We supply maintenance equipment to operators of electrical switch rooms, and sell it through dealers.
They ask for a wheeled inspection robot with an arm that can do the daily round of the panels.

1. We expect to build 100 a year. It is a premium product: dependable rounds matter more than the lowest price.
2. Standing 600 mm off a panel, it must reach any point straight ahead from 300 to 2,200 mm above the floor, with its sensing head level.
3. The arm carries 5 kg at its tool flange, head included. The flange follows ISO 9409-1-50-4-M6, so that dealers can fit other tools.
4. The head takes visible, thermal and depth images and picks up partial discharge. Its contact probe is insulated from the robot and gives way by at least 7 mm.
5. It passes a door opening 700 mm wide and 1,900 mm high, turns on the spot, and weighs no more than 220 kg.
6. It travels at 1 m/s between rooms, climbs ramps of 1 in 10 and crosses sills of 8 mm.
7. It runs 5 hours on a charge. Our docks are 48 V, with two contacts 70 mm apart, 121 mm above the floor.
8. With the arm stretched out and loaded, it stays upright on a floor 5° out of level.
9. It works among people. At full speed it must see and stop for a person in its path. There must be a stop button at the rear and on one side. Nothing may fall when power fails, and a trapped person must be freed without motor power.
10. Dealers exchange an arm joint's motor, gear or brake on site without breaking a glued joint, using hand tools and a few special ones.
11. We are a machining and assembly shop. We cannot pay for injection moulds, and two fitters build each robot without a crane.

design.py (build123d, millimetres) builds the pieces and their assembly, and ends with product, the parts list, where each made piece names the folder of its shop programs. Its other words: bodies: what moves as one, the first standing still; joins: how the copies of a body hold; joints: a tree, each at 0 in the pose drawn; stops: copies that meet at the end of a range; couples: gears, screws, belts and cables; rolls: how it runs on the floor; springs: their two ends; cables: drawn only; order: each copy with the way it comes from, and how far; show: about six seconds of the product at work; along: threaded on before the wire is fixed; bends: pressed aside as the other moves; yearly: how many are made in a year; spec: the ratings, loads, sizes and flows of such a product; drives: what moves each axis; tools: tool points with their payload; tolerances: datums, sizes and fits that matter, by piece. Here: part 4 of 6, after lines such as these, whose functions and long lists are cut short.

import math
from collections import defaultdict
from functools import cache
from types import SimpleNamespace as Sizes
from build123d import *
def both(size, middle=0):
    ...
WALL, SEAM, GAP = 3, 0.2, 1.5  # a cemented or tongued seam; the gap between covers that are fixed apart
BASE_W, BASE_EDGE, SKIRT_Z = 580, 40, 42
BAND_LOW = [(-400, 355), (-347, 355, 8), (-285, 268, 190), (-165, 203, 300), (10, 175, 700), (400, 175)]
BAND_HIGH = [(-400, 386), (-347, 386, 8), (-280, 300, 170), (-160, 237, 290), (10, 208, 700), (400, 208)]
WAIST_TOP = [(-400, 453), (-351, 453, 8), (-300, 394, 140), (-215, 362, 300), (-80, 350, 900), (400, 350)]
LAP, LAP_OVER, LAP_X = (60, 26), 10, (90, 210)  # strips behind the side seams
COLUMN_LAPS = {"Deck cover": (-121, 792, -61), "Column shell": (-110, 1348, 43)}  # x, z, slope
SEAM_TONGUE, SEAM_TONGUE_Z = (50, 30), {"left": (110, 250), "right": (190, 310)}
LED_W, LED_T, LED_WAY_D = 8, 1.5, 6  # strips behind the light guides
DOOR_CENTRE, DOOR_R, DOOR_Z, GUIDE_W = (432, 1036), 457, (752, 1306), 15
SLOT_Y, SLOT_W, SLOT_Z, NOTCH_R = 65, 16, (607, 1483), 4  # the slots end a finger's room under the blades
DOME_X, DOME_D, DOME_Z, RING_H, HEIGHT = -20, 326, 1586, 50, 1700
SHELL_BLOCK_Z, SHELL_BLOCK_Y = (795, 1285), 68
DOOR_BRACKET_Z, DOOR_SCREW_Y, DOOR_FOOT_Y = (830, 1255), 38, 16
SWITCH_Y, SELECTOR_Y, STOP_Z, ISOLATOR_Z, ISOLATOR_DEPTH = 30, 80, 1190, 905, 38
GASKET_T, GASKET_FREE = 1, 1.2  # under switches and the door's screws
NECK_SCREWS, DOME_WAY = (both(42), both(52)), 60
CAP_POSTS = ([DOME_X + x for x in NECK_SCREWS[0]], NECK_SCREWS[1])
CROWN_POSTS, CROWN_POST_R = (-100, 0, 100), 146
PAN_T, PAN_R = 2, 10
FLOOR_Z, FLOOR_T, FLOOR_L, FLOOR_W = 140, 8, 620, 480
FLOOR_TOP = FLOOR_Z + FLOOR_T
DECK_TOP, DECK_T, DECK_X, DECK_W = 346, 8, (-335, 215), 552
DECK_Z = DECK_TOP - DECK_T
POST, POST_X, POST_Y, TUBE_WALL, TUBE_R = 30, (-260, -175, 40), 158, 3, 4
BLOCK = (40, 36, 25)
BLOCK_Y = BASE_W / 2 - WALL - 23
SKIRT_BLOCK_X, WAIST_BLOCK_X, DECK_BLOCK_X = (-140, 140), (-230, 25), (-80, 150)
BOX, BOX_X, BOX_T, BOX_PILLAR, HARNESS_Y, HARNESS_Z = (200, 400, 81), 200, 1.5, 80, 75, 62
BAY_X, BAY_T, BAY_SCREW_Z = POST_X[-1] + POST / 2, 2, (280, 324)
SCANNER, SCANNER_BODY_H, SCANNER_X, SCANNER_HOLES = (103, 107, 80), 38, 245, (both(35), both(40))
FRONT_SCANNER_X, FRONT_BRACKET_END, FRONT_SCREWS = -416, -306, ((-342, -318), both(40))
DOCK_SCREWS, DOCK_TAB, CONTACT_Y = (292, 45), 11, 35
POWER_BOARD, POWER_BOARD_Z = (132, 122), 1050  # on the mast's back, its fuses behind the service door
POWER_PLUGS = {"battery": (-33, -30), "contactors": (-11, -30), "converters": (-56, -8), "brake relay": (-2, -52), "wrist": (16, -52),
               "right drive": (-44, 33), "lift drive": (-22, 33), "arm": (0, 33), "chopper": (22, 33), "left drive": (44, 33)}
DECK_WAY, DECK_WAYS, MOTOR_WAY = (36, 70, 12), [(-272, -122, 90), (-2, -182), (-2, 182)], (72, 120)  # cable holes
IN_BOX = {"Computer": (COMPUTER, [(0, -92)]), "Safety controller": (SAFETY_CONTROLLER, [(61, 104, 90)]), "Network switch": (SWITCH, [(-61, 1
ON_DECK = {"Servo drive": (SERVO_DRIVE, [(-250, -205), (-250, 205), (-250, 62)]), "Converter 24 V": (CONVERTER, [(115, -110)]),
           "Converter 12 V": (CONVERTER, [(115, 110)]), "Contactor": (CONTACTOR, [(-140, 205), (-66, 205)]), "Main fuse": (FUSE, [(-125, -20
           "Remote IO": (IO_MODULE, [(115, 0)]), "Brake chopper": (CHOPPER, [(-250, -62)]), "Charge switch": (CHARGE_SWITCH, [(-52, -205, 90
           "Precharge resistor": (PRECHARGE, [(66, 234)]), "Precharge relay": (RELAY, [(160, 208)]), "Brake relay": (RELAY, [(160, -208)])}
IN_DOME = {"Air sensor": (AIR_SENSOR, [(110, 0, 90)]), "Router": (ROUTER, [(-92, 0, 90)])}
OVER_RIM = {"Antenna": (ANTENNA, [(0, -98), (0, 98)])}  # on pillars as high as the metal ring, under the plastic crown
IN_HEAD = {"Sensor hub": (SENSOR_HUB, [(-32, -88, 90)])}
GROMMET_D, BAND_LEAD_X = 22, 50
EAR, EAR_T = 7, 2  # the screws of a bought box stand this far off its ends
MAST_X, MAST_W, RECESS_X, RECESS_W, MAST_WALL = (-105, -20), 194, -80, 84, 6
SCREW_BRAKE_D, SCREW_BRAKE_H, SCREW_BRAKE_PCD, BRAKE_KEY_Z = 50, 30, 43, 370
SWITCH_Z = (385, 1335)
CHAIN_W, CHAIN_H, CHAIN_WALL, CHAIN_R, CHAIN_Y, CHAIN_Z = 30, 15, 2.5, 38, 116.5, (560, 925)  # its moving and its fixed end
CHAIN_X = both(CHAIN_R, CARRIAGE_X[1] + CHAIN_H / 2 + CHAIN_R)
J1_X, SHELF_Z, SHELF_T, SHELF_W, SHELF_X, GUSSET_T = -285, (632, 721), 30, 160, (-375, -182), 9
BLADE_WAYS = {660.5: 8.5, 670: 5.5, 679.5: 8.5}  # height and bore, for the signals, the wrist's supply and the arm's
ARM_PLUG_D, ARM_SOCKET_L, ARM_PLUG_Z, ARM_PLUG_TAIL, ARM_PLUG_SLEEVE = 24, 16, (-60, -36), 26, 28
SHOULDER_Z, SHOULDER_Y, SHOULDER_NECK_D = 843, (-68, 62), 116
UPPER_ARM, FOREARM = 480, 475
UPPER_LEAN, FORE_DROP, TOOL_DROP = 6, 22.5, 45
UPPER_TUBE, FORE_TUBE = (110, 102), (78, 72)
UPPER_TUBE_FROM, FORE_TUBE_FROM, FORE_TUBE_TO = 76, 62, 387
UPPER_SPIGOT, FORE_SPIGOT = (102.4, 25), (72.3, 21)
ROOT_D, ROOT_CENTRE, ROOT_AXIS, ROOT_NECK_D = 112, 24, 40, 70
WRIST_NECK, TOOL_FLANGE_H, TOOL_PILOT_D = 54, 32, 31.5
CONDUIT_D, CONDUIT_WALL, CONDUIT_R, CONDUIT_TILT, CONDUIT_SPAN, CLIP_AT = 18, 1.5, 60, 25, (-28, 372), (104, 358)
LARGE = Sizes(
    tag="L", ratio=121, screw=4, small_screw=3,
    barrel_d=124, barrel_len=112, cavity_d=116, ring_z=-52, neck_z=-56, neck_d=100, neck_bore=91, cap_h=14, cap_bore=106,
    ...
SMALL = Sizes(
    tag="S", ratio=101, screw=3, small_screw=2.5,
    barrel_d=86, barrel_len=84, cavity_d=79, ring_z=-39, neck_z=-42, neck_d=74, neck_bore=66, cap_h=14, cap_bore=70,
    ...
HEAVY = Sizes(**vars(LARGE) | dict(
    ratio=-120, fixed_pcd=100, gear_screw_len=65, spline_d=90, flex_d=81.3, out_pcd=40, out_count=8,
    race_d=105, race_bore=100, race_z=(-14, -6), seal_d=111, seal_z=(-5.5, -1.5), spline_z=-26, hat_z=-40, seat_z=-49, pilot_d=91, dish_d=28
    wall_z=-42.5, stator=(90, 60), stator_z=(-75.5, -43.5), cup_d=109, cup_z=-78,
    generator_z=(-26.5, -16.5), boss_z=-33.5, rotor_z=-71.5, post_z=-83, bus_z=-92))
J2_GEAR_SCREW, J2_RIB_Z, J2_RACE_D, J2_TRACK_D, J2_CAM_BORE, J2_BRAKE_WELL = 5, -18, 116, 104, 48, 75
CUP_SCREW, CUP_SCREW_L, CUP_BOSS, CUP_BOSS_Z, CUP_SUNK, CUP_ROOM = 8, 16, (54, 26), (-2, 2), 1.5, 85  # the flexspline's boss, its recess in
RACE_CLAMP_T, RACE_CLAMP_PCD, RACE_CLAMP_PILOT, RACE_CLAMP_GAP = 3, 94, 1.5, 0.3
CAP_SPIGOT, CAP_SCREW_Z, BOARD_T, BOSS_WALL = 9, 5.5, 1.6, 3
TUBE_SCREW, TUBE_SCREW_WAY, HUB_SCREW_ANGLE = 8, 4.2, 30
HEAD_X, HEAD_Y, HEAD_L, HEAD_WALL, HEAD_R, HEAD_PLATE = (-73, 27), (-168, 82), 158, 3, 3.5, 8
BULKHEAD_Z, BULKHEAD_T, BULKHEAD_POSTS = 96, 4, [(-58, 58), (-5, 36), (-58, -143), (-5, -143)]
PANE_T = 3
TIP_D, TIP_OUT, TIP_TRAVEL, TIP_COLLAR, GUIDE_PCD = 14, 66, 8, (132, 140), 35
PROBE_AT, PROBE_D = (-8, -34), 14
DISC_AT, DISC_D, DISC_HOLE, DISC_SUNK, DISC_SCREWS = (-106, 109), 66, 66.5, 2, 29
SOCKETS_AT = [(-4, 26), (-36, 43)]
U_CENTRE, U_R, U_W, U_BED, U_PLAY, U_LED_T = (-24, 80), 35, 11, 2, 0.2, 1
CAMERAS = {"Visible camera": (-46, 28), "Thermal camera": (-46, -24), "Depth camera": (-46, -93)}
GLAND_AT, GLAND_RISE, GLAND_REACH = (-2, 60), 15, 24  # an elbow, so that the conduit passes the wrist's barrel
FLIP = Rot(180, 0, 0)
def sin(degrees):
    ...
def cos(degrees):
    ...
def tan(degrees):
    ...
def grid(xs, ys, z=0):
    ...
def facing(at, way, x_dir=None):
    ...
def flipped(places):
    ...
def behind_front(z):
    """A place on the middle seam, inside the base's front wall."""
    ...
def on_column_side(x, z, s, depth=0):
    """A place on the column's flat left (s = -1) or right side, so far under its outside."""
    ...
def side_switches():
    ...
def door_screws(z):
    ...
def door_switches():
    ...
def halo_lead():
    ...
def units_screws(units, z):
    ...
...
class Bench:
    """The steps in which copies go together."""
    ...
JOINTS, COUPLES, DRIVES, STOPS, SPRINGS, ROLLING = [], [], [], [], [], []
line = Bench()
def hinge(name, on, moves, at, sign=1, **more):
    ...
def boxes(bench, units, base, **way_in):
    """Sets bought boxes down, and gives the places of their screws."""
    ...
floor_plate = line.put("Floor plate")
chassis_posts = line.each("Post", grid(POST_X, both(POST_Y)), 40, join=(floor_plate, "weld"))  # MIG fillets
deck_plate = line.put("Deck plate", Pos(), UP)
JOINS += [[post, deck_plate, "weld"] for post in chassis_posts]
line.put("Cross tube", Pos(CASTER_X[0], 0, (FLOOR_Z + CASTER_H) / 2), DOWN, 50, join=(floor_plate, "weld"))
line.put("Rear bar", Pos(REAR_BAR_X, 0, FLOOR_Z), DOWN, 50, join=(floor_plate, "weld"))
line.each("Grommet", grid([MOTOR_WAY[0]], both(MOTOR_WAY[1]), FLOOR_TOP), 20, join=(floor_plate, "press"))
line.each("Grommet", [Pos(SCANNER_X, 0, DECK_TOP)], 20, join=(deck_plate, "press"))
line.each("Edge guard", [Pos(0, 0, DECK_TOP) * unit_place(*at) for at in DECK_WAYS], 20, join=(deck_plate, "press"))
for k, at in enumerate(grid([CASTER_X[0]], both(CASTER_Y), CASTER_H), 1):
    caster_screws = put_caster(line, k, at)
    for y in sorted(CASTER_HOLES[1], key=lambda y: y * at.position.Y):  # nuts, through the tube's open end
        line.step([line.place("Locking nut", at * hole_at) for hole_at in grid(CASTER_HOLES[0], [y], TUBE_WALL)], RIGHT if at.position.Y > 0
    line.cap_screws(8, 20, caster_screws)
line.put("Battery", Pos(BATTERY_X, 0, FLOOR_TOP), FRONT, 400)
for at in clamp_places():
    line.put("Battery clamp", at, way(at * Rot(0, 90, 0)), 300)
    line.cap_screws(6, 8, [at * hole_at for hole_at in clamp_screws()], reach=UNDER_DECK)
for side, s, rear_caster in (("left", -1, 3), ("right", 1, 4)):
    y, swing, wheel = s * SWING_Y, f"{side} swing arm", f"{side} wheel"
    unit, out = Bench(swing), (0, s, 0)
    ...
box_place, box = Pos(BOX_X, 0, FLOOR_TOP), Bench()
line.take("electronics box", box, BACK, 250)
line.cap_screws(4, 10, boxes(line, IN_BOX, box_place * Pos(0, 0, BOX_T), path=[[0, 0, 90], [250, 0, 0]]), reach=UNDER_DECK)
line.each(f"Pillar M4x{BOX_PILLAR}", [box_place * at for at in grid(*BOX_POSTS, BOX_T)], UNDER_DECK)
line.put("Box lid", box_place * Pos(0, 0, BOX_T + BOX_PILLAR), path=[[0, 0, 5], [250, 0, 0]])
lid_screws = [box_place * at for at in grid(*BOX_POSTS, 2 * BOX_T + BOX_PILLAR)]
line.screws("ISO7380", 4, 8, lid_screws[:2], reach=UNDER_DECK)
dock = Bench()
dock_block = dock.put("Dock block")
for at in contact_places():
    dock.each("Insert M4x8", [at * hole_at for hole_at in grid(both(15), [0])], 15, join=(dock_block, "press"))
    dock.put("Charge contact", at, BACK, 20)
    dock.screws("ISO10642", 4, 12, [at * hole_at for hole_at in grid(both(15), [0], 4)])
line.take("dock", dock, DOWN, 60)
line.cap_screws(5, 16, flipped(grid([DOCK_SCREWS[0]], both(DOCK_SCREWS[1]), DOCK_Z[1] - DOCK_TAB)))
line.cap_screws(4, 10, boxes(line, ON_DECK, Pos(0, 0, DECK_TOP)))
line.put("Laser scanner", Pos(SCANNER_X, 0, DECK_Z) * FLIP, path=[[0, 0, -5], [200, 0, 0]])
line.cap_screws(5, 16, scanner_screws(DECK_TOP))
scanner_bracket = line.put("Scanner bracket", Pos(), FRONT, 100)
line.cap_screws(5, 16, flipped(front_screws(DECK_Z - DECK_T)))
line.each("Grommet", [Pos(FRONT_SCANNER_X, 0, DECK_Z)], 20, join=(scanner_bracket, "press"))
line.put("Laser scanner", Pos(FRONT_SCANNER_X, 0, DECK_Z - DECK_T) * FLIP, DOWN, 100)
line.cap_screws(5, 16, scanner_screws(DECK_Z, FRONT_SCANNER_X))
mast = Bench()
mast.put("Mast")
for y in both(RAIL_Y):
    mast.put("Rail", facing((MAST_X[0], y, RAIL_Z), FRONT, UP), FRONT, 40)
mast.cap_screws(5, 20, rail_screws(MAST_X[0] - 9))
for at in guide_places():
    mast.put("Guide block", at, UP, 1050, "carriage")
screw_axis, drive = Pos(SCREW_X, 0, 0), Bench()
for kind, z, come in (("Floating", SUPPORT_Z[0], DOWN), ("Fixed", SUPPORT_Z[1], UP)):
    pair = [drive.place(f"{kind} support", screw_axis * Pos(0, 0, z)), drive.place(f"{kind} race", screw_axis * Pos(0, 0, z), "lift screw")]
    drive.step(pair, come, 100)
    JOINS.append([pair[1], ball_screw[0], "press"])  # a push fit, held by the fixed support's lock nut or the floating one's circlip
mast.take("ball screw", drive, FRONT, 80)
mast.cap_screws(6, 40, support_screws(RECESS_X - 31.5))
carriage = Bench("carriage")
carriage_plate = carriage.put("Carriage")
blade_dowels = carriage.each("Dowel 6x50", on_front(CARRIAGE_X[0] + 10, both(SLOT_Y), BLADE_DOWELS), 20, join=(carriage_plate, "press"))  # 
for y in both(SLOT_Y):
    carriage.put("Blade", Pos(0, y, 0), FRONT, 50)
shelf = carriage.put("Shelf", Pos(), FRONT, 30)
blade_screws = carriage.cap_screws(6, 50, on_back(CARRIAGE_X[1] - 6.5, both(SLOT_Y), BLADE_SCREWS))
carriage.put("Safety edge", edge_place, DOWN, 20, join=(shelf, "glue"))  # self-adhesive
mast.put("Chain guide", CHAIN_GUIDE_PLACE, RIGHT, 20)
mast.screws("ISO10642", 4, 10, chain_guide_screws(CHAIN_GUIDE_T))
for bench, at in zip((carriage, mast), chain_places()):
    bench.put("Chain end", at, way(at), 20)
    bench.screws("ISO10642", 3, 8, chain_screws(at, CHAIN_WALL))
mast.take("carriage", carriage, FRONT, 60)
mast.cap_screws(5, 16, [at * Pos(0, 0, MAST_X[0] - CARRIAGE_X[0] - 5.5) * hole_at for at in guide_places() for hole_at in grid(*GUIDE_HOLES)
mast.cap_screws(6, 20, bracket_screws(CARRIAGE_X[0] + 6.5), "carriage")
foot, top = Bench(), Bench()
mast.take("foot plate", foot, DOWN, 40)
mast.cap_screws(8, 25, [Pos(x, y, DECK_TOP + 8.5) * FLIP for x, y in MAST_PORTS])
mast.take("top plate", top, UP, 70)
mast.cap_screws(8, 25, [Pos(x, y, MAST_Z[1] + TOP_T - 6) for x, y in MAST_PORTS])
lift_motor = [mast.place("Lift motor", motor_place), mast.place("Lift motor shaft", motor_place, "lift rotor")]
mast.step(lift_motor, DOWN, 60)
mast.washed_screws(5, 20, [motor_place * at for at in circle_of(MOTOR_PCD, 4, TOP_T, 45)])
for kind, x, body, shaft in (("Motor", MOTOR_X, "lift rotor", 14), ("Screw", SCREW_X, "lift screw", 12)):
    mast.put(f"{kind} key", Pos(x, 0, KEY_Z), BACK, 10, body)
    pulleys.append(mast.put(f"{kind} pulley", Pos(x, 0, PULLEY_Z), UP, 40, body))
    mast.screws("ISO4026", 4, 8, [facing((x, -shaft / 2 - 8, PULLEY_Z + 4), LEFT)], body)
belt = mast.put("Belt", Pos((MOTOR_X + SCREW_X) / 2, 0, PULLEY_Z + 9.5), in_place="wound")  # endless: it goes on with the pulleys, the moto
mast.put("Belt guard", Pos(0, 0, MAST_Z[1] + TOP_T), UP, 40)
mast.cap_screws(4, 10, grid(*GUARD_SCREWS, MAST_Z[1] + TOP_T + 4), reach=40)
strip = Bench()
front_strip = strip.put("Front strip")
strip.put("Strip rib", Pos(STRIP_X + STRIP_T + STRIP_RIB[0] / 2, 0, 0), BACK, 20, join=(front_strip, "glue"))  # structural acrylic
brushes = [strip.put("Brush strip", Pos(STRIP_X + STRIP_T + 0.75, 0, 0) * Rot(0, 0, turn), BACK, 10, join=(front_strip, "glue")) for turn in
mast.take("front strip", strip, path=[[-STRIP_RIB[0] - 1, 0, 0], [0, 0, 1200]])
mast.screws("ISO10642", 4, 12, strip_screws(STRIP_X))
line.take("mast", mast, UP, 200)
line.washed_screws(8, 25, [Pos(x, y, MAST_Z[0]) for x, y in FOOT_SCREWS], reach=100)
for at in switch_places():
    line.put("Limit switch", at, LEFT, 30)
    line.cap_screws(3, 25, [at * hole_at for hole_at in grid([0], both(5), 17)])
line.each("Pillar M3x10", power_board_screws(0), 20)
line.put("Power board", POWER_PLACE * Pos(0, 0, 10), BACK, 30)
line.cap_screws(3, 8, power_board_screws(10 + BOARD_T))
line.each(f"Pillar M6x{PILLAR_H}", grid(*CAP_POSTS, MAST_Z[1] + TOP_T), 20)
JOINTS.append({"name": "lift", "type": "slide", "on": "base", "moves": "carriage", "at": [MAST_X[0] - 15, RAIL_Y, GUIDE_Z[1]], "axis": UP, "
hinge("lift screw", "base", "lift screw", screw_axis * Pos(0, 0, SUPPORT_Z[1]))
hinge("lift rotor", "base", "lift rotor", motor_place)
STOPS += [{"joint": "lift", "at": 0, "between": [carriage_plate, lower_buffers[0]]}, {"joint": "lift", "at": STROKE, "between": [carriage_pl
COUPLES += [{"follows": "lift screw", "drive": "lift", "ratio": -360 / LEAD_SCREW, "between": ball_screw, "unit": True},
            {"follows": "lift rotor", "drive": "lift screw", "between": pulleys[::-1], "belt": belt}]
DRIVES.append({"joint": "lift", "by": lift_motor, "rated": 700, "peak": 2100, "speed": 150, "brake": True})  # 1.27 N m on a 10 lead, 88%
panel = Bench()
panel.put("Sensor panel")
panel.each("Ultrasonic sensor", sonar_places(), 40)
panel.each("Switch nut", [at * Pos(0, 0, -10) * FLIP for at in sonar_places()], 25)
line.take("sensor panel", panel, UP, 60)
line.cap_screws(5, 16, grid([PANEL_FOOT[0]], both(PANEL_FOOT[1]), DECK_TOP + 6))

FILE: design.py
# ---- covers
def cover_blocks(bench, cover, s, xs, z):
    places = [Pos(x, s * BLOCK_Y, z) * Rot(0, 0, 90 - 90 * s) for x in xs]
    return [(bench.put("Cover block", at, (0, -s, 0), 30, join=(cover, "glue")), at) for at in places]  # solvent cement


def side_laps(bench, cover, s, seam_z, toward):
    """They reach over the seam, upward (toward = 1) or downward."""
    z = seam_z + toward * (LAP_OVER - LAP[1] / 2)
    return bench.each("Lap strip", [facing((x, s * (BASE_W / 2 - WALL), z), (0, -s, 0), BACK) for x in LAP_X], 20, join=(cover, "glue"))


def column_lap(bench, cover, s, x, z, slope):
    bench.each("Lap strip", [on_column_side(x, z, s, WALL) * Rot(0, 0, -s * slope) * FLIP], 20, join=(cover, "glue"))


for side, s in (("left", -1), ("right", 1)):
    half = Bench()
    deck_cover = half.put(f"Deck cover {side}")
    side_laps(half, deck_cover, s, WAIST_TOP[-1][1], -1)
    column_lap(half, deck_cover, s, *COLUMN_LAPS["Deck cover"])
    for cover_block, at in cover_blocks(half, deck_cover, s, DECK_BLOCK_X, DECK_TOP):
        half.each("Insert M5x8", [at * FLIP], 15, join=(cover_block, "press"))
    line.take(f"deck cover {side}", half, (0, s, 0), 320)
line.cap_screws(5, 16, flipped(block_screws(DECK_BLOCK_X, DECK_Z)))
line.put("Bay roof", Pos(), path=[[0, 0, 3 - SCANNER[2]], [300, 0, 0]])  # in under the scanner, and up
line.each("Buffer", lid_screws[2:], 20)  # they hold the box's lid, and carry the bay's floor
line.put("Bay floor", Pos(), path=[[3, 0, 0], [0, -BASE_W, 0]])  # from the side, as its wall does not pass under the scanner
line.screws("ISO7380", 3, 6, on_back(BAY_X + BAY_T, both(POST_Y), BAY_SCREW_Z))
for side, s in (("left", -1), ("right", 1)):
    half = Bench()
    waist = half.put(f"Waist {side}")
    cover_blocks(half, waist, s, WAIST_BLOCK_X, DECK_Z - BLOCK[2])
    side_laps(half, waist, s, BAND_HIGH[-1][1], -1)
    line.take(f"waist {side}", half, (0, s, 0), 320)
line.cap_screws(5, 30, flipped(block_screws(WAIST_BLOCK_X, DECK_Z - BLOCK[2])))
for side, s in (("left", -1), ("right", 1)):
    half = Bench()
    skirt = half.put(f"Skirt {side}")
    cover_blocks(half, skirt, s, SKIRT_BLOCK_X, FLOOR_Z - BLOCK[2])
    band = half.put(f"Light band {side}", Pos(), UP, 60, join=(skirt, "glue"))
    JOINS += [[lap, band, "glue"] for lap in side_laps(half, skirt, s, BAND_LOW[-1][1], 1)]
    half.put(f"Band strip {side}", Pos(), (0, -s, 0), 300, join=(band, "glue"))  # clear tape, as under all the light strips
    for z in SEAM_TONGUE_Z[side]:
        half.put("Seam tongue", behind_front(z), BACK, 20, join=(skirt, "glue"))
    line.take(f"skirt {side}", half, (0, s, 0), 320)
line.cap_screws(5, 30, flipped(block_screws(SKIRT_BLOCK_X, FLOOR_Z - BLOCK[2])))

for side, s in (("left", -1), ("right", 1)):
    half = Bench()
    shell = half.put(f"Column shell {side}")
    for z in SHELL_BLOCK_Z:
        half.put("Shell block", Pos(MAST_X[1], 0, z) * Rot(90 - 90 * s, 0, 0), (0, -s, 0), 30, join=(shell, "glue"))
    column_lap(half, shell, s, *COLUMN_LAPS["Column shell"])
    if side == "right":
        for piece, at in zip(("Stop button", "Release button"), side_switches()):
            half.panel_switch(piece, at)
    line.take(f"column shell {side}", half, (0, s, 0), 200)
line.cap_screws(5, 16, on_back(MAST_X[1] + 10, both(SHELL_BLOCK_Y), SHELL_BLOCK_Z))
for piece, z in zip(("Lower door bracket", "Upper door bracket"), DOOR_BRACKET_Z):
    bracket = line.put(piece, Pos(), BACK, 150)
    line.cap_screws(5, 16, on_back(MAST_X[1] + 8, both(DOOR_FOOT_Y), [z]))
    line.each("Insert M4x8", [at * Pos(0, 0, -WALL) for at in door_screws(z)], 15, join=(bracket, "press"))
for side, s in (("left", -1), ("right", 1)):
    half = Bench()
    door = half.put(f"Door {side}")
    door_guide = half.put(f"Door light guide {side}", Pos(), (0, s, 0), 160, join=(door, "glue"))
    half.put(f"Door strip {side}", Pos(), (0, -s, 0), 160, join=(door_guide, "glue"))
    if side == "right":
        for piece, at in zip(("Stop button", "Axis selector", "Isolator"), door_switches()):
            half.panel_switch(piece, at, piece == "Isolator")
    line.take(f"door {side}", half, BACK, 170)
door_places = [at for z in DOOR_BRACKET_Z for at in door_screws(z)]
line.each("Door washer", door_places, 10)
line.screws("ISO7380", 4, 10, [at * Pos(0, 0, GASKET_T) for at in door_places])
lid = Bench()
neck = lid.put("Neck", Pos(DOME_X, 0, DOME_Z) * FLIP)
lid.put("Cap left", Pos(), LEFT, 120, join=(neck, "glue"))
lid.put("Cap right", Pos(), RIGHT, 120, join=(neck, "glue"))
halo = Bench()
light_ring = halo.put("Cap light ring", join=(neck, "glue"))
halo.put("Cap strip", Pos(), DOWN, 40, join=(light_ring, "glue"))
lid.take("light ring", halo, UP, 70)
line.take("cap", lid, UP, 280)

dome_place, dome, crown = Pos(DOME_X, 0, DOME_Z), Bench(), Bench()
dome.put("Dome ring", dome_place)
unit_places = boxes(dome, IN_DOME, dome_place * Pos(0, 0, PAN_T))
dome.each("Nut M4", unit_places, 20)
dome.screws("ISO7380", 4, 8, [at * Pos(0, 0, -EAR_T - PAN_T) * FLIP for at in unit_places])
stands = [dome_place * at for at in flipped(units_screws(OVER_RIM, 0))]
dome.each(f"Pillar M4x{RING_H}", [at * Pos(0, 0, -PAN_T - RING_H) for at in stands], 20, -1)
dome.screws("ISO7380", 4, 8, stands)
dome.each("Nut M4", boxes(dome, OVER_RIM, dome_place * Pos(0, 0, PAN_T + RING_H)), 30)
line.take("dome", dome, UP, 40)
line.cap_screws(6, 18, grid(*CAP_POSTS, DOME_Z + PAN_T))
dome_crown = crown.put("Dome crown", dome_place)
for angle, at in zip(CROWN_POSTS, flipped(crown_posts(PAN_T))):
    crown_post = crown.put("Crown post", dome_place * Rot(0, 0, angle), DOWN, 70, join=(dome_crown, "glue"))
    crown.each("Insert M4x8", [dome_place * at], 15, join=(crown_post, "press"))
dome_guide = crown.put("Dome light guide", dome_place, UP, 30, join=(dome_crown, "glue"))
crown.put("Dome strip", dome_place, DOWN, 30, join=(dome_guide, "glue"))
crown.put("Dome visor", dome_place, UP, 40, join=(dome_crown, "glue"))
line.take("crown", crown, UP, 70)
line.screws("ISO7380", 4, 10, [dome_place * at for at in flipped(crown_posts(0))])


# ---- arm
J2_PIECES = ("Joint housing", "Motor housing", "Rear plate", "Rotor shaft", "Stator", "Rotor", "Wave generator")  # the rest of its motor is that of J1 and J3


def joint_piece(j, piece):
    return f"{piece} {'J2' if j is HEAVY and piece in J2_PIECES else j.tag}"


def build_motor(name, j, at, out, fixed, output):
    """The motor with its brake, encoders, centre tube and board, on a bench of its own; gives that bench and the tube."""
    named = lambda piece: joint_piece(j, piece)
    on = lambda places: [at * place for place in places]
    turning, front, rear = f"{name} rotor", way(at), way(at, -1)
    unit, gear = Bench(fixed), Bench(output)

    def bearing(z):
        pair = [unit.place(named("Bearing outer"), at * Pos(0, 0, z)), unit.place(named("Bearing inner"), at * Pos(0, 0, z), turning)]
        unit.step(pair, rear, 70)
        return pair

    housing = unit.put(named("Motor housing"), at)
    front_bearing = bearing(j.wall_z)
    stator = unit.put(named("Stator"), at, rear, 40, join=(housing, "glue"))
    shaft = unit.put(named("Rotor shaft"), at, front, 110, turning)
    rotor = unit.put(named("Rotor"), at, rear, 70, turning, (shaft, "glue"))
    rear_bearing = bearing(rear_bearing_z(j))
    JOINS.extend([[front_bearing[0], housing, "glue"], [front_bearing[1], shaft, "press"], [rear_bearing[1], shaft, "press"]])
    unit.put(named("Wave spring"), at * Pos(0, 0, rear_bearing_z(j) - 0.8), rear, 40)
    unit.put(named("Rear plate"), at, rear, 40)
    if j is HEAVY:
        unit.cap_screws(j.small_screw, 12, on(flipped(plate_screws(j, j.post_z))))
    unit.each(f"Pillar M{j.small_screw}x{j.post_z - j.board_z}", on(flipped(posts(j, j.post_z))), 30)
    unit.put(named("Brake hub"), at, rear, 40, turning, (shaft, "glue"))  # retaining compound, as under rotor, stator and front bearing
    unit.step([unit.place(named("Brake"), at), unit.place(named("Brake disc"), at, turning)], rear, 40)
    unit.cap_screws(j.small_screw, j.brake_len, on(brake_screws(j, j.brake_z)))
    hub = unit.put(named("Encoder hub"), at, rear, 30, turning)
    unit.screws("ISO4026", 3, j.hub_screw, [at * hub_screw(j, j.shaft_d - 1.04 + 2 * j.hub_screw)], turning)
    unit.put(named("Motor encoder ring"), at, rear, 30, turning, (hub, "glue"))
    tube, tube_seat = gear.put(named("Centre tube"), out), at * Pos(0, 0, tube_bearing_z(j))
    tube_bearing = [gear.place(named("Tube bearing outer"), tube_seat, turning), gear.place(named("Tube bearing inner"), tube_seat)]
    gear.step(tube_bearing, rear, 20)
    JOINS.extend([[tube_bearing[0], hub, "glue"], [tube_bearing[1], tube, "press"]])
    gear.put(named("Output encoder ring"), at, rear, 20, join=(tube, "glue"))
    unit.take(f"{name} tube", gear, rear, 130)
    unit.put(named("Drive board"), at * Pos(0, 0, j.board_z) * FLIP, rear, 20)
    unit.cap_screws(j.small_screw, 8, on(flipped(posts(j, j.board_z - BOARD_T))))
    hinge(turning, fixed, turning, at)
    DRIVES.append({"joint": name, "by": [stator, rotor], "brake": True, **RATINGS["J2" if j is HEAVY else j.tag]})
    return unit, tube


def fit_generator(bench, name, j, at):
    generator = bench.put(joint_piece(j, "Wave generator"), at, way(at), 60 if j is HEAVY else 30, f"{name} rotor")
    bench.cap_screws(3, 8 if j is SMALL else 12, [at * place for place in generator_screws(j, j.generator_z[1] - 3.5)], f"{name} rotor")
    return generator


def fix_tube(bench, j, out, output, tube):
    bench.screws("ISO4026", 3, TUBE_SCREW, [out * tube_screw(j, j.tube[0] + 2 * TUBE_SCREW)], output, j.spigot_d / 2)
    bench.put(joint_piece(j, "Cable bush"), out * Pos(0, 0, dish_z(j) - 5), way(out), 20, output, (tube, "press"))


def build_joint(bench, name, j, at, fixed, output, clock=0):
    """Puts a joint into its housing, which is on the bench; clock turns the output side about the axis."""
    named = lambda piece: joint_piece(j, piece)
    front, out = way(at), at * Rot(0, 0, clock)
    unit, tube = build_motor(name, j, at, out, fixed, output)
    bench.take(f"{name} motor", unit, front, 130)
    flexspline = bench.put(named("Flexspline"), at, front, 60, fixed)
    generator = fit_generator(bench, name, j, at)
    bench.step([bench.place(named("Output bearing outer"), at, fixed), bench.place(named("Output bearing inner"), out, output)], front, 50)
    seal_ring = bench.put(named("Seal ring"), at, front, 30, fixed)
    bench.cap_screws(j.screw, j.gear_screw_len, [at * place for place in fixed_screws(j, j.seal_flange_z)], fixed)
    spline = bench.put(named("Circular spline"), out, front, 30, output)
    bench.put(named("Lip seal"), at, front, 30, fixed, (seal_ring, "press"))
    bench.put(named("Output flange"), out, front, 30, output)
    fix_tube(bench, j, out, output, tube)
    bench.cap_screws(j.screw, j.gear_screw_len, [out * place for place in output_screws(j, output_head_z(j))], output)
    COUPLES.append({"follows": f"{name} rotor", "drive": name, "ratio": j.ratio, "between": [generator, flexspline if name == "J1" else spline], "unit": True})


def build_cup_joint(bench, name, j, at, fixed, output, clock=0):
    """The output goes in from the front, circular spline and motor from the rear; the wave generator enters last, while the rotor is turned."""
    front, rear, out = way(at), way(at, -1), at * Rot(0, 0, clock)
    cup_end, seal = Bench(output), Bench(fixed)
    cup_end.put("Output flange J2", out)
    cup_end.step([cup_end.place("Output bearing outer J2", at, fixed), cup_end.place("Output bearing inner J2", out)], rear, 30)
    cup_end.put("Bearing clamp J2", out, rear, 30)
    cup_end.screws("ISO10642", 3, 10, [out * place for place in race_clamp_screws(j.race_z[0] - RACE_CLAMP_T)])
    cup_end.put("Flexspline J2", out, rear, 40)
    cup_end.each("Cup screw with thread lock", [out * place for place in flipped(output_screws(j, CUP_BOSS_Z[0]))], CUP_SCREW_L + 40)
    bench.take(f"{name} output", cup_end, front, 60)
    seal_ring = seal.put("Seal ring J2", at)
    seal.put("Lip seal J2", at, rear, 20, join=(seal_ring, "press"))
    bench.take(f"{name} seal", seal, front, 30)
    spline = bench.put("Circular spline J2", at, rear, 100, fixed)
    unit, tube = build_motor(name, j, at, out, fixed, output)
    generator = fit_generator(unit, name, j, at)
    bench.take(f"{name} motor", unit, rear, 130)
    bench.cap_screws(J2_GEAR_SCREW, j.gear_screw_len, [at * place for place in flipped(fixed_screws(j, j.post_z))], fixed, 40)
    fix_tube(bench, j, out, output, tube)
    COUPLES.append({"follows": f"{name} rotor", "drive": name, "ratio": j.ratio, "between": [generator, spline], "unit": True})


def close_joint(bench, name, j, cap_at, body):
    lid = Bench(body)
    lid.put(f"Joint cap {j.tag}", cap_at)
    lid.put(f"Cap seal {j.tag}", cap_at * Pos(0, 0, -1.6), way(cap_at, -1), 20)
    bench.take(f"{name} cap", lid, way(cap_at), 30)
    bench.screws("ISO10642", 3, 8, [cap_at * place for place in cap_screws(j, j.barrel_d)], body)


def arm_joint(name, j, at, fixed, output, clock=0):
    bench = Bench(fixed)
    housing = bench.put(joint_piece(j, "Joint housing"), at)
    build = build_cup_joint if j is HEAVY else build_joint
    build(bench, name, j, at, fixed, output, clock)
    OPEN_JOINTS.append((name, j, at * cap_place(j), fixed))
    return bench, housing


def along(degrees):
    """A direction in the arm's plane, so far forward of upright."""
    return Vector(-sin(degrees), 0, cos(degrees))


# size 25 at 120:1 bears 140 N m on average and 217 at peak; size 17 at 100:1 is held to 23 by its motor (0.32 N m x 101 x 0.72), and bears 70
# J2's size 32 at 120:1 bears 216 on average and 353 at peak: its motor sets its rating, and its board limits its peak to what the links are made for
RATINGS = {"L": {"rated": 140, "peak": 217, "speed": 90}, "J2": {"rated": 180, "peak": 217, "speed": 90}, "S": {"rated": 23, "peak": 70, "speed": 180}}
upper_way, fore_way, tool_way, wrist_way = along(UPPER_LEAN), along(90 + FORE_DROP), along(90 + TOOL_DROP), along(TOOL_DROP)
across_arm = Vector(0, 1, 0)
WRIST_STEP = -SMALL.neck_z + SMALL.face_z + WRIST_NECK
shoulder_place = Pos(J1_X, 0, SHOULDER_Z)
j2_seam = Vector(J1_X, SHOULDER_Y[1] + LARGE.face_z, SHOULDER_Z)
j3_seam = j2_seam + upper_way * UPPER_ARM
fore_start = j3_seam - across_arm * (LARGE.face_z + ROOT_AXIS)
j4_centre = fore_start + fore_way * FOREARM
j5_centre = j4_centre + across_arm * WRIST_STEP
j6_centre = j5_centre + wrist_way * WRIST_STEP
J_PLACE = {"J1": shoulder_place * J1_PLACE, "J2": facing(j2_seam, LEFT, upper_way), "J3": facing(j3_seam, LEFT, -upper_way),
           "J4": facing(j4_centre - across_arm * SMALL.neck_z, RIGHT, -fore_way), "J5": facing(j5_centre - wrist_way * SMALL.neck_z, wrist_way, LEFT),
           "J6": facing(j6_centre - tool_way * SMALL.neck_z, tool_way, -wrist_way)}
upper_axis = J_PLACE["J2"] * neck_place(LARGE)
root_place = facing(j3_seam - across_arm * LARGE.face_z, LEFT, fore_way)
fore_axis = root_place * ROOT_NECK
tool_place = J_PLACE["J6"] * Pos(0, 0, SMALL.face_z) * Rot(0, 0, 180)
head_place = tool_place * Pos(0, 0, TOOL_FLANGE_H)


def clock_to(name, socket_place):
    """The turn that lines an output flange's slot up with the pin of its socket."""
    own, other = Plane(J_PLACE[name]), Plane(socket_place)
    return round(own.x_dir.get_signed_angle(other.x_dir, own.z_dir), 6)


shoulder = Bench("shoulder")
shoulder_casting = shoulder.put("Shoulder", shoulder_place)
foot_place = Pos(J1_X, 0, SHELF_Z[1])
build_joint(shoulder, "J1", LARGE, J_PLACE["J1"], "shoulder", "carriage", clock_to("J1", foot_place * FOOT_SOCKET))
inlet = Bench("carriage")
arm_foot = inlet.put("Arm foot", foot_place)
arm_socket = inlet.put("Arm socket", foot_place, DOWN, 30)
inlet.put("Fitting nut", foot_place * Pos(0, 0, FOOT_FLOOR), UP, 30)
shoulder.take("arm foot", inlet, DOWN, 30)
shoulder.link(LARGE, foot_place * FOOT_SOCKET, SHOULDER_NECK_D, arm_foot, 16, 20, "carriage")
OPEN_JOINTS = [("J1", LARGE, shoulder_place * SHOULDER_CAP, "shoulder")]

# Both link tubes are bonded onto their spigots with epoxy, 1 MPa at peak torque; the screws clock them and hold them while it cures
upper, j2_housing = arm_joint("J2", HEAVY, J_PLACE["J2"], "upper arm", "shoulder", clock_to("J2", shoulder_place * J2_SOCKET))
upper_tube = upper.put("Upper tube", upper_axis, upper_way, 50, join=(j2_housing, "glue"))

elbow, j3_housing = arm_joint("J3", LARGE, J_PLACE["J3"], "upper arm", "forearm", clock_to("J3", root_place * ROOT_SOCKET))
JOINS.append([upper_tube, j3_housing, "glue"])
upper.take("elbow", elbow, upper_way, 50)
upper.screws("ISO10642", 4, 10, [upper_axis * at for s in (UPPER_TUBE_FROM, UPPER_ARM - UPPER_TUBE_FROM - UPPER_SPIGOT[1]) for at in tube_screws(UPPER_TUBE[0], s, UPPER_SPIGOT)])
shoulder.take("upper arm", upper, RIGHT, 40)
shoulder.link(LARGE, shoulder_place * J2_SOCKET, LARGE.barrel_d, shoulder_casting, 20, 25)

fore = Bench("forearm")
forearm_root = fore.put("Forearm root", root_place)
forearm_tube = fore.put("Forearm tube", fore_axis, fore_way, 40, join=(forearm_root, "glue"))
fore.put("Forearm sleeve", fore_axis, fore_way, 40, join=(forearm_tube, "glue"))
fore.screws("ISO10642", 4, 8, [fore_axis * at for s in (FORE_TUBE_FROM, FORE_TUBE_TO - FORE_SPIGOT[1]) for at in tube_screws(FORE_TUBE[0], s, FORE_SPIGOT)])
wrist, wrist_housing = arm_joint("J4", SMALL, J_PLACE["J4"], "forearm", "wrist 1", clock_to("J4", J_PLACE["J5"] * wrist_socket()))
fore.take("wrist joint", wrist, fore_way, 30)
fore.link(SMALL, J_PLACE["J4"] * wrist_socket(), SMALL.neck_d, wrist_housing, 12, 12)
clips = []
for at in clip_places():
    clips.append(fore.put("Conduit clip", fore_axis * at, way(fore_axis * at * Rot(0, 90, 0)), 30))
    fore.screws("ISO7380", 3, 6, [fore_axis * at * hole_at for hole_at in clip_screws(FORE_TUBE[0] / 2 + 3)])
conduit_axis = fore_axis * Rot(0, 0, 90 - CONDUIT_TILT) * Pos(CONDUIT_R, 0, 0)
conduit_tube = fore.put("Conduit tube", conduit_axis, -fore_way, 450)
JOINS += [[conduit_tube, clip, "glue"] for clip in clips]
shoulder.take("forearm", fore, LEFT, 40)
shoulder.link(LARGE, root_place * ROOT_SOCKET, ROOT_D, forearm_root, 16, 16, "forearm")

for name, body, output, come, socket_place in (("J5", "wrist 1", "wrist 2", across_arm, J_PLACE["J6"] * wrist_socket()), ("J6", "wrist 2", "tool", wrist_way, tool_place)):
    wrist, wrist_housing = arm_joint(name, SMALL, J_PLACE[name], body, output, clock_to(name, socket_place))
    shoulder.take(body, wrist, come, 30)
    shoulder.link(SMALL, J_PLACE[name] * wrist_socket(), SMALL.neck_d, wrist_housing, 12, 12, body)
tool_flange = shoulder.put("Tool flange", tool_place, tool_way, 30, "tool")
shoulder.link(SMALL, tool_place, SMALL.neck_d + 4, tool_flange, 12, 16, "tool")
# The leads are threaded as the arm grows, with their contacts crimped on; the plugs' housings are clicked on at the open joints, and then the caps go on
for open_joint in OPEN_JOINTS:
    close_joint(shoulder, *open_joint)
line.each("Dowel 6x16", [foot_place * at for at in foot_dowels(-8)], 30, body="carriage", join=(shelf, "press"))  # m6 in H7, drawn at its nominal size
line.take("arm", shoulder, UP, 40)
line.cap_screws(8, 30, [foot_place * at for at in foot_screws(10 - SHELF_T)], "carriage", 60)
plug_place = foot_place * Rot(0, 0, 50)
line.put("Arm plug", plug_place, DOWN, 40, "carriage", (arm_socket, "press"))  # keyed; its push-pull latch is not drawn

# Each range is the joint's own, measured from the pose as drawn. The controller also keeps the links and the head clear of the column, of the front scanner
# and of each other: on this shelf J1 turns from -20 to 120 degrees, and J5 passes 15 only with the head rolled aside by J6
ELBOW_BEND, WRIST_TURN = 90 + FORE_DROP - UPPER_LEAN, TOOL_DROP - FORE_DROP
ARM = [("J1", "carriage", "shoulder", -1, 175, 0), ("J2", "shoulder", "upper arm", -1, 120, UPPER_LEAN), ("J3", "upper arm", "forearm", 1, 150, -ELBOW_BEND),
       ("J4", "forearm", "wrist 1", 1, 175, WRIST_TURN), ("J5", "wrist 1", "wrist 2", 1, 175, 0), ("J6", "wrist 2", "tool", 1, 175, 0)]
for name, on, moves, sign, swing, middle in ARM:
    hinge(name, on, moves, J_PLACE[name], sign, range=list(both(swing, middle)))

# ---- head
line.body = "tool"
in_head = lambda places: [head_place * at for at in places]
at_head = lambda spots, z: [head_place * Pos(x, y, z) for x, y in spots]
line.each("Dowel 6x14", at_head([(-25, 0)], -7), 25, join=(tool_flange, "press"))  # m6 in H7, drawn at its nominal size
back = Bench("tool")
head_plate = back.put("Head plate", head_place)
back.put("Head pilot", head_place, -tool_way, 20, join=(head_plate, "press"))
line.take("head plate", back, tool_way, 30)
line.cap_screws(6, 18, in_head(tool_screws(HEAD_PLATE)))
line.each("Conduit fitting", at_head([GLAND_AT], 0), 20, -1)
line.each("Fitting nut", at_head([GLAND_AT], HEAD_PLATE), 20)
line.cap_screws(4, 10, boxes(line, IN_HEAD, head_place * Pos(0, 0, HEAD_PLATE)))
line.each(f"Pillar M4x{BULKHEAD_Z - HEAD_PLATE}", at_head(BULKHEAD_POSTS, HEAD_PLATE), 20)
optics = Bench("tool")
bulkhead = optics.put("Bulkhead", head_place)
optics.each("Cable bush S", in_head(lead_holes(BULKHEAD_TOP - 5)), 20, join=(bulkhead, "press"))
for piece, (x, y) in CAMERAS.items():
    optics.each(piece, at_head([(x, y)], BULKHEAD_TOP), 20)
    optics.cap_screws(3, 8, in_head([Pos(x, y, BULKHEAD_Z) * at * FLIP for at in camera_screws()]))
tip_seat = optics.put("Tip seat", head_place, tool_way, 20)
tip_spring = optics.put("Tip spring", head_place * Pos(0, 0, TIP_STOP), tool_way, 30)
tool_tip = optics.put("Tool tip", head_place, tool_way, 40, "tip")
tool_guide = optics.put("Tool guide", head_place, tool_way, 140)
optics.cap_screws(3, 8, in_head(guide_screws(BULKHEAD_TOP + 5)))
line.take("optics", optics, tool_way, 30)
line.cap_screws(4, 12, at_head(BULKHEAD_POSTS, BULKHEAD_TOP))
hood = Bench("tool")
head_shell = hood.put("Head shell", head_place)
hood.put("Discharge sensor", head_place * on_head_top(*DISC_AT), path=[list(wrist_way * -20), list(tool_way * -160)])
hood.screws("ISO7380", 3, 8, in_head([on_head_top(*DISC_AT) * at for at in disc_screws()]))
hood.each("Antenna socket", in_head([on_head_top(*at) for at in SOCKETS_AT]), 15, join=(head_shell, "glue"))
for y, s in zip(HEAD_Y, (-1, 1)):
    bed, outward = head_place * Pos(0, y - s * U_BED, 0), way(head_place * facing((0, 0, 0), (0, s, 0)))
    head_strip = hood.put("Head strip", bed * Pos(0, s * U_LED_T / 2, 0), outward, 15, join=(head_shell, "glue"))
    hood.put("Head light guide", bed * Pos(0, s * (U_LED_T + 1), 0), outward, 15, join=(head_strip, "glue"))
pane = hood.put("Head pane", head_place, tool_way, 15, join=(head_shell, "glue"))
hood.each("Thermal window", at_head([CAMERAS["Thermal camera"]], HEAD_L - PANE_T), 15, join=(pane, "glue"))
hood.each("Microphone", at_head([PROBE_AT], HEAD_L), 15, join=(pane, "glue"))  # bedded in sealant
line.take("head shell", hood, tool_way, 240)
line.screws("ISO10642", 3, 10, in_head(head_screws(0)))
JOINTS.append({"name": "tip", "type": "slide", "on": "tool", "moves": "tip", "at": spot(head_place, z=TIP_COLLAR[1]), "axis": way(head_place, -1), "range": [0, TIP_TRAVEL]})
STOPS += [{"joint": "tip", "at": 0, "between": [tool_tip, tool_guide]}, {"joint": "tip", "at": TIP_TRAVEL, "between": [tool_tip, tip_seat]}]
SPRINGS.append({"copy": tip_spring, "from": ["tool", spot(head_place, z=TIP_STOP)], "to": ["tip", spot(head_place, z=TIP_COLLAR[0])]})


# 48 V, 60 A: battery, main fuse, isolator, power board. The dock joins between fuse and isolator, so an isolated robot is dead on its dock too;
#   the charge switch (0.3 W at 8 A) keeps the dock's contacts dead until docked.
# 48 V motor rail: from the power board through both contactors in series and back. The resistor that charges the drives lies across the second contactor
#   in series with the precharge relay, which closes only for a start and drops with it, so either contactor alone cuts the rail.
#   It is fused behind the service door for each wheel drive (15 A), the lift drive (20 A), J1 to J3 (25 A), the wrist (10 A) and the brake chopper (15 A),
#   which holds it under 57 V with up to 650 W when the battery takes no charge. Each servo drive's hybrid cable carries its motor's phases, brake and encoder.
#   The lift drive also opens the screw's brake, and lets it close when its motor loses the load (a broken belt).
# 48 V, 3 A, from ahead of the contactors: the joint boards' logic (12 W), and through the brake relay their brakes (39 W). Neither can feed a motor.
# Arm: J1 to J3 draw 22 A at their rating, the wrist 7 A; the boards limit this to 30 A and 12 A, as peak torque comes at low speed. 4 mm2 cores for J1 to J3,
#   the wrist's own cable with logic and brakes, and CAN from the servo drives' chain go through the drag chain and the right blade to the plug in the arm's foot.
#   From its socket on, each Micro-Fit contact has its own 0.75 mm2 FEP core, and bears 5.5 A: five a pole from board to board in J1 to J3 (27 A), and two a pole
#   (11 A) past them to J4, J5 and J6. Logic, brakes and CAN run on 0.25 mm2 through all six boards; the last one's free plug takes the CAN terminator.
#   Each board drives its stator and its brake by their leads, and reads the motor's ring by light and the output's by its field, with chips on its underside.
# 24 V, 8 A, from its converter: safety controller, and through it the fans; remote IO, and through it the laser scanners, limit switches, safety edge,
#   ultrasonic sensors, the covers' light strips, the servo drives' logic and the coils of contactors and relays.
# 12 V, 8 A, from its converter: computer, network switch, and through it the head and the dome's router, which serves both antennas, the air sensor and the dome's strip.
# Both stop buttons, the shelf's safety edge and both scanners' outputs reach the safety controller through the remote IO, each on two channels: it stops the drives,
#   and then drops both contactors and both relays, so that every brake closes. Full speed is allowed only rear first with the arm folded and low; else 0.3 m/s.
# The release button never closes a contactor: the motor rail stays dead. While it is held, only the brake of the axis that the selector names opens (off, J1 to J6,
#   lift or wheels), a joint's through the brake relay. That motor's windings are shorted meanwhile, so it gives way slowly: J2 under 10 degrees a second when stretched.
#   Without a battery the wheels' brakes open by their hand release.
# Head: 12 V and Ethernet, through the drag chain, the arm's plug, J1 to J3 and the conduit with its plug, to the sensor hub.
CABLES = []
RED, DARK, SIGNAL, MOTOR = "red rubber", "black rubber", "grey rubber", "orange rubber"


def cable(d, finish, *route, bend=3.05):
    """The route names a body, then the corners that move with it; bend is the corners' radius in diameters."""
    body, corners, through = "base", [], []
    for item in route:
        if isinstance(item, str):
            body = item
        else:
            corners += [(body, Vector(point)) for point in (item if isinstance(item, list) else [item])]
    legs = [b - a for (_, a), (_, b) in zip(corners, corners[1:])]
    for (body, at), before, after in zip(corners, legs[:1] + legs, legs + legs[-1:]):
        reach = bend * d * tan(before.get_angle(after) / 2)
        for leg, shift in ((before, -reach), (after, reach)) if reach > 0.2 else ((after, 0),):
            heading = leg.normalized()
            through.append([body, [round(v, 1) + 0.0 for v in at + heading * shift], [round(v, 3) + 0.0 for v in heading]])
    CABLES.append({"d": d, "finish": finish, "through": through})


def on(place, *points):
    return [(place * Pos(*point)).position for point in points]


def port(piece, side, along=0, out=24, copy=0):
    """A socket of a bought box, and a point that far in front of it."""
    _, width, height = (IN_BOX | ON_DECK | IN_DOME | OVER_RIM | IN_HEAD)[piece][0]
    return on(PLACES[piece][copy], *[(along, side * (width / 2 + gap), 0.4 * height + 5) for gap in (0, out)])


def into(*args, **more):
    return port(*args, **more)[::-1]


def raised(points, z):
    """Goes on from the last of the points, straight up or down to z."""
    return [*points, Vector(points[-1].X, points[-1].Y, z)]


def plug(name, x, dx=0):
    """A socket of the power board, and the point behind it at x."""
    at, = on(POWER_PLACE, (POWER_PLUGS[name][0] + dx, POWER_PLUGS[name][1], 10 + BOARD_T))
    return [at, Vector(x, at.Y, at.Z)]


def down_mast(name, x, y, z, dx=0):
    """From the power board aside to y, clear of its fuses, and down the mast's back to z."""
    start = plug(name, x, dx)
    return [*start, Vector(x, y, start[0].Z - 60 * (start[0].Z < POWER_BOARD_Z)), Vector(x, y, z)]


def strip_lead(at, out=10):
    return on(at, (0, 0, 0), (0, 0, -out))


def switch_back(at, dx=0):
    return on(at, (0, dx, GASKET_T - 42), (0, dx, -66))


# ---- power
stop_at, selector_at, isolator_at = door_switches()
side_stop_at, release_at = side_switches()
cable(6, RED, (-274, -112, 289), (-274, -132, 289), (-274, -132, 392), (-200, -150, 392), into("Main fuse", 1, -15, 36))
cable(6, DARK, down_mast("battery", 40, -84, 428, -3.6), (40, -132, 428), (-267, -132, 428), (-267, -132, 289), (-267, -112, 289))
cable(6, RED, port("Main fuse", 1, 15, 36), (-50, -156, 410), (30, -100, 410), (30, -100, 870), (22, -30, 900), switch_back(isolator_at, 4)[::-1])
cable(6, RED, down_mast("battery", 28, 76, 930, 3.6), switch_back(isolator_at, -4)[::-1])
cable(6, RED, down_mast("contactors", 18, 84, 426, -3.6), (18, 146, 426), (-148, 146, 426), into("Contactor", -1, -8, 28))
cable(6, RED, port("Contactor", 1, 8), into("Contactor", 1, -8, copy=1))
cable(6, RED, down_mast("contactors", 50, 84, 434, 3.6), (50, 155, 434), (-74, 155, 434), into("Contactor", -1, -8, 28, 1))
cable(2.5, RED, port("Contactor", 1, 10, 14, 1), (20, 241, 380), raised(port("Precharge resistor", 1, -10, 10), 380)[::-1])
cable(2.5, RED, port("Precharge resistor", -1, 10, 10), (112, 214, 358), (120, 181, 363), into("Precharge relay", -1, -12, 12))
cable(2.5, RED, port("Contactor", -1, 14, 12, 1), (-30, 171, 384), (156, 171, 384), raised(port("Precharge relay", -1, -4, 12), 384)[::-1])
for lane in both(1.5):
    start = plug("brake relay", 46 + 2 * lane, lane)
    cable(2.5, RED, start, (46 + 2 * lane, -92, 970), (46 + 2 * lane, -92, 444), (100, -172 + 2 * lane, 420), raised(port("Brake relay", 1, 2 * lane - 8, 14 + 2 * lane), 420)[::-1])
cable(5, RED, down_mast("left drive", 14, -70, 410), (14, -146, 410), (-286, -146, 410), into("Servo drive", 1, -36, 23))
cable(5, RED, down_mast("chopper", 14, -62, 418), (14, -138, 418), (-195, -138, 418), (-215, -10, 418), into("Brake chopper", 1, 35, 22))
cable(5, RED, down_mast("right drive", 14, 70, 410), (14, 145, 410), (-280, 145, 410), into("Servo drive", -1, -30, copy=1))
cable(5, RED, down_mast("lift drive", 14, 62, 402), (14, 132, 402), (-250, 132, 402), into("Servo drive", 1, 0, 34, 2))
cable(5, RED, down_mast("converters", 38, 92, 436), (80, -179, 412), into("Converter 24 V", -1, -35))
cable(5, RED, raised(port("Converter 24 V", -1, 35), 402), raised(port("Converter 12 V", 1, 35), 402)[::-1])
for k, y in enumerate(both(CONTACT_Y)):
    lane = 9 * k
    cable(3.5, (RED, DARK)[k], (349, y, 121), (322, y, 121), (322, -100 + lane, 121), (322, -100 + lane, 239), (90, -100 + lane, 239), (70, -205 + lane, 239),
          (-12, -205 + lane, 239), into("Charge switch", -1, lane, 25))
cable(3.5, RED, port("Charge switch", 1, 15, 12), (-84, -168, 364), into("Main fuse", 1, 22, 24))
cable(3.5, DARK, raised(port("Charge switch", 1, 0, 13), 398), (-200, -160, 398), (-260, -126, 398), (-267, -126, 297), (-267, -112, 297))

# ---- motors
for k, (side, s) in enumerate((("left", -1), ("right", 1))):
    motor_plug = on(PLACES["Gear motor case"][k], (36, 16, -110), (36, 16, -70))
    cable(6, MOTOR, port("Servo drive", -s, 30, 20, k), (-180, s * 146, 372), (-10, s * 156, 372), (-10, s * 156, 216), (10, s * 200, 200), (MOTOR_WAY[0], s * 200, 200),
          raised([Vector(MOTOR_WAY[0], s * MOTOR_WAY[1], 200)], motor_plug[0].Z), f"{side} swing arm", motor_plug[::-1])
cable(7, MOTOR, port("Servo drive", 1, 30, 26, 2), (-170, 140, 392), (30, 140, 392), (30, 108, 470), (30, 108, 1362), (22, 72, 1362), (22, 44, 1362))
cable(3, DARK, on(SCREW_BRAKE_PLACE * Rot(0, 0, 135), (SCREW_BRAKE_D / 2, 0, 12), (30, 0, 12)), (-129, 112, 373), into("Servo drive", 1, 38, 14, 2))

# ---- the electronics box and what hangs on it
BOX_WAY_Z = FLOOR_TOP + HARNESS_Z


def dropped(piece, side, along, z, out=26):
    """From z down before a socket in the box, and into it."""
    return raised(port(piece, side, along, out), z)[::-1]


cable(5, RED, port("Converter 24 V", -1, -15, 45), (8, -200, 372), (8, -200, 228), (72, -190, 228), (72, -78, BOX_WAY_Z + 3), (126, -78, BOX_WAY_Z + 3), dropped("Safety controller", 1, -30, 218, 18))
cable(5, RED, port("Converter 12 V", 1, -15, 45), (8, 204, 372), (8, 204, 228), (72, 190, 228), (72, 72, BOX_WAY_Z + 3), (130, 72, BOX_WAY_Z + 3), dropped("Computer", 1, -45, 216, 44))
cable(5, SIGNAL, port("Remote IO", -1, -32, 20), (34, -56, 372), (34, -150, 380), (4, -172, 380), (4, -172, 236), (20, -196, 218), (80, -196, 218), (80, -72, BOX_WAY_Z - 1), (122, -72, BOX_WAY_Z - 1),
      dropped("Safety controller", 1, -40, 212, 18))
cable(3, RED, port("Converter 24 V", 1, 48, 10), into("Remote IO", -1, 48, 10))
cable(3, SIGNAL, raised(port("Computer", 1, 15, 40), 204), dropped("Safety controller", 1, -22, 204, 12))
cable(3, SIGNAL, raised(port("Computer", 1, -5, 40), 198), dropped("Network switch", -1, -16, 198, 36))
cable(3, RED, raised(port("Computer", 1, -25, 40), 198), dropped("Network switch", -1, -32, 198, 20))
for s, at in zip((-1, 1), PLACES["Fan"]):
    cable(2, SIGNAL, raised(port("Safety controller", 1, 36 + 4 * s, 8), 222), on(at, (20, 25 * s, 15), (20, 25 * s, 26))[::-1])
cable(3.5, SIGNAL, (SCANNER_X, 3, DECK_Z - 3), (SCANNER_X, 3, 384), (200, 56, 394), (34, 56, 394), (26, 170, 396), (-10, 196, 396), (-10, 196, 184), (59, 186, 184), (59, 72, BOX_WAY_Z - 3),
      (124, 72, BOX_WAY_Z - 3), dropped("Network switch", -1, 0, 204, 38))
cable(3.5, RED, (SCANNER_X, -3, DECK_Z - 3), (SCANNER_X, -3, 376), (205, 44, 367), into("Remote IO", 1, 20, 22))  # supply and safety outputs
cable(3.5, RED, (FRONT_SCANNER_X, 0, DECK_Z - DECK_T - 3), (FRONT_SCANNER_X, 0, 350.5), (-335, 0, 350.5), (-320, -100, 400), (-296, -148, 430), (20, -148, 430),
      raised(port("Remote IO", -1, -1, 14), 420)[::-1])  # the front scanner's

# ---- stop circuit, sensors and lights
cable(4, SIGNAL, raised(port("Remote IO", -1, -22, 16), 420), (50, -74, 440), (50, -74, STOP_Z), (10, -10, STOP_Z), switch_back(stop_at)[::-1])
cable(3, SIGNAL, raised(port("Remote IO", 1, 2, 16), 420), (58, 74, 452), (58, 74, 1120), (8, SELECTOR_Y, 1150), switch_back(selector_at)[::-1])
cable(3, SIGNAL, raised(port("Remote IO", 1, 8, 16), 412), (-2, 84, 460), (-2, 84, 760), (12, 84, 790), (12, 62, 1300), (4, 62, 1340), switch_back(release_at)[::-1])
for piece, s in (("Precharge relay", 1), ("Brake relay", -1)):
    cable(2.5, SIGNAL, raised(port("Remote IO", s, 24, 10), 410), raised(port(piece, -s, 10, 12), 410)[::-1])
cable(4, SIGNAL, raised(port("Remote IO", 1, -32, 16), 400), (6, 92, 450), (6, 92, 1260), switch_back(side_stop_at)[::-1])
cable(3, SIGNAL, raised(port("Remote IO", 1, -24, 12), 408), (30, 160, 408), (-58, 166, 408), into("Contactor", -1, 8, 17, 1))
cable(3, SIGNAL, port("Contactor", -1, 0, 12, 1), into("Contactor", -1, 8, 12))
cable(3, SIGNAL, raised(port("Remote IO", 1, -16, 12), 414), (20, 150, 414), (-170, 156, 414), (-245, 156, 414), into("Servo drive", -1, 5, 13, 1))
cable(3, SIGNAL, port("Servo drive", -1, -10, 20, 1), into("Servo drive", 1, -20, 20, 2))
cable(3, SIGNAL, raised(port("Servo drive", -1, 24, 12, 2), 388), (-184, 0, 388), (-184, -120, 388), (-240, -156, 388), into("Servo drive", 1, 10, 13))
for k, z in enumerate(SWITCH_Z):
    cable(3, SIGNAL, raised(port("Remote IO", -1, -12 + 6 * k, 12), 400), (24, -106 - 6 * k, 400), *([(24, -112, z)] if k else []), (-40, -106, z), (-72, -106, z))
for k, at in enumerate(sonar_places()):
    cable(2.5, SIGNAL, on(at, (0, 0, -26), (0, 0, -42)), (-300, -120, 440 + 3 * k), (-170, -140, 428 + 3 * k), (20, -140, 428 + 3 * k), raised(port("Remote IO", -1, 4 + 5 * k, 12), 416)[::-1])
for s in (-1, 1):
    band_at = facing((BAND_LEAD_X, s * (BASE_W / 2 - WALL - LED_T), (BAND_LOW[-1][1] + BAND_HIGH[-1][1]) / 2), (0, s, 0))
    door_at = on_column_side(DOOR_CENTRE[0] - DOOR_R - (GUIDE_W - GAP) / 2, DOOR_CENTRE[1], s, WALL + LED_T)
    cable(2, SIGNAL, strip_lead(band_at), (10, s * 212, 200), (12, s * 190, 392), raised(port("Remote IO", s, 28, 10), 392)[::-1])
    cable(2, SIGNAL, strip_lead(door_at, 8), (52, s * 122, 1030), (52, s * 100, 1000), (52, s * 100, 440), raised(port("Remote IO", s, 34, 10), 420)[::-1])
cable(2, SIGNAL, strip_lead(halo_lead() * Pos(0, 0, 0.6), 32), (34, -112, 1510), (34, -112, 440), raised(port("Remote IO", -1, 38, 10), 424)[::-1])

# ---- dome
way_up = DOME_X + DOME_WAY

cable(4, SIGNAL, dropped("Network switch", -1, 32, 216, 38)[::-1], (124, 78, BOX_WAY_Z + 3), (64, 78, BOX_WAY_Z + 3), (64, 186, 212), (2, 186, 212), (2, 186, 386),
      (42, 112, 440), (42, 112, 1500), (way_up, 25, 1525), (way_up, 0, 1550), (way_up, 0, 1612), into("Router", -1, 0, 40))
for k, s in enumerate((-1, 1)):
    cable(3, SIGNAL, port("Router", -1, 24 * s, 30), into("Antenna", -s, 0, 24, k))
cable(3, SIGNAL, port("Router", -1, 12, 30), into("Air sensor", 1, 20, 14))
cable(2, SIGNAL, port("Router", 1, 0, 10), strip_lead(dome_place * dome_lead(), 14)[::-1])


# ---- up the mast and through the arm
def chain_loop(d, finish, y):
    """The drag chain's way from its fixed end to its moving end, as a cable."""
    (moving, fixed), low = CHAIN_X, CHAIN_Z[0] - 5
    return {"d": d, "finish": finish, "through": [["base", [fixed, y, CHAIN_Z[1]], DOWN], ["base", [fixed, y, low], DOWN], ["base", [fixed - CHAIN_R, y, low - CHAIN_R], FRONT],
                                                  ["base", [moving, y, low], UP], ["carriage", [moving, y, CHAIN_Z[0]], UP]]}


def chained(d, finish, lane, blade_way, before, after):
    """A cable up the mast's back, through the drag chain in its lane, and through the right blade at blade_way (y, z)."""
    y, over = CHAIN_Y + lane, CHAIN_Z[1] + 72
    cable(d, finish, *before, (8, y, over), (CHAIN_X[1], y, over), (CHAIN_X[1], y, CHAIN_Z[1] + 16))
    cable(d, finish, "carriage", (CHAIN_X[0], y, CHAIN_Z[0] + 16), (CHAIN_X[0], y, blade_way[1]), (CHAIN_X[0] - 4, *blade_way), (SHELF_X[1] - 48, *blade_way), *after)
    moving_part = CABLES.pop()["through"]
    CABLES[-1]["through"] += chain_loop(d, finish, y)["through"] + moving_part


def arm_plug(y, z):
    return on(plug_place, (ARM_PLUG_TAIL + 14, y, z), (ARM_PLUG_TAIL, y, z))


def over_board(j):
    return j.board_z - BOARD_T - 1.35 * j.bus_d


def to_plug(j, at, y):
    """Out of the centre tube, and over the board into its inner plug."""
    z = over_board(j)
    return on(at, (0, y, z), (-j.plug_r, y, z), (-j.plug_r - 4, y, z))


def by_notch(j, at, y, start, slant=0):
    """From over the board, through its notch and down the barrel into the neck; a slant eases the bends where the way down is short."""
    z, r = over_board(j), j.board_d / 2 + (1 if j is SMALL else 5)
    return on(at, (start, y, z), (r - 0.75 * slant, y, z), (r + 0.25 * slant, y, j.bus_z), (r + 3.5 * j.bus_d, y, j.bus_z))


J1, J2, J3, J4, J5, J6 = J_PLACE.values()
BUS_Y, HEAD_WIRE, HEAD_WIRE_Y, L, S = LARGE.bus_y, 4.5, 4.5, LARGE, SMALL
CABLES.append(chain_loop(CHAIN_H, "black plastic", CHAIN_Y))
low_way, middle_way, high_way = BLADE_WAYS
chained(L.bus_d, RED, -8.5, (SLOT_Y, high_way), [plug("arm", 24)], [arm_plug(0, -41)])
chained(5, RED, -2, (SLOT_Y, middle_way), [plug("wrist", 30), (30, 60, CHAIN_Z[1] + 60)], [arm_plug(0, -48)])
chained(HEAD_WIRE, SIGNAL, 3.2, (SLOT_Y, low_way + 1.8), [dropped("Network switch", -1, 16, 208, 38)[::-1], (124, 78, BOX_WAY_Z - 3), (62, 78, BOX_WAY_Z - 3), (64, 180, 192), (-2, 178, 192),
                                                          (-2, 172, 390), (8, CHAIN_Y + 3.2, 446)], [arm_plug(5, -55)])
chained(3, SIGNAL, 7.4, (SLOT_Y + 1.2, low_way - 2.1), [raised(port("Servo drive", -1, 18, 13, 1), 420), (-10, 162, 420), (8, CHAIN_Y + 7.4, 452)], [arm_plug(-5, -55)])
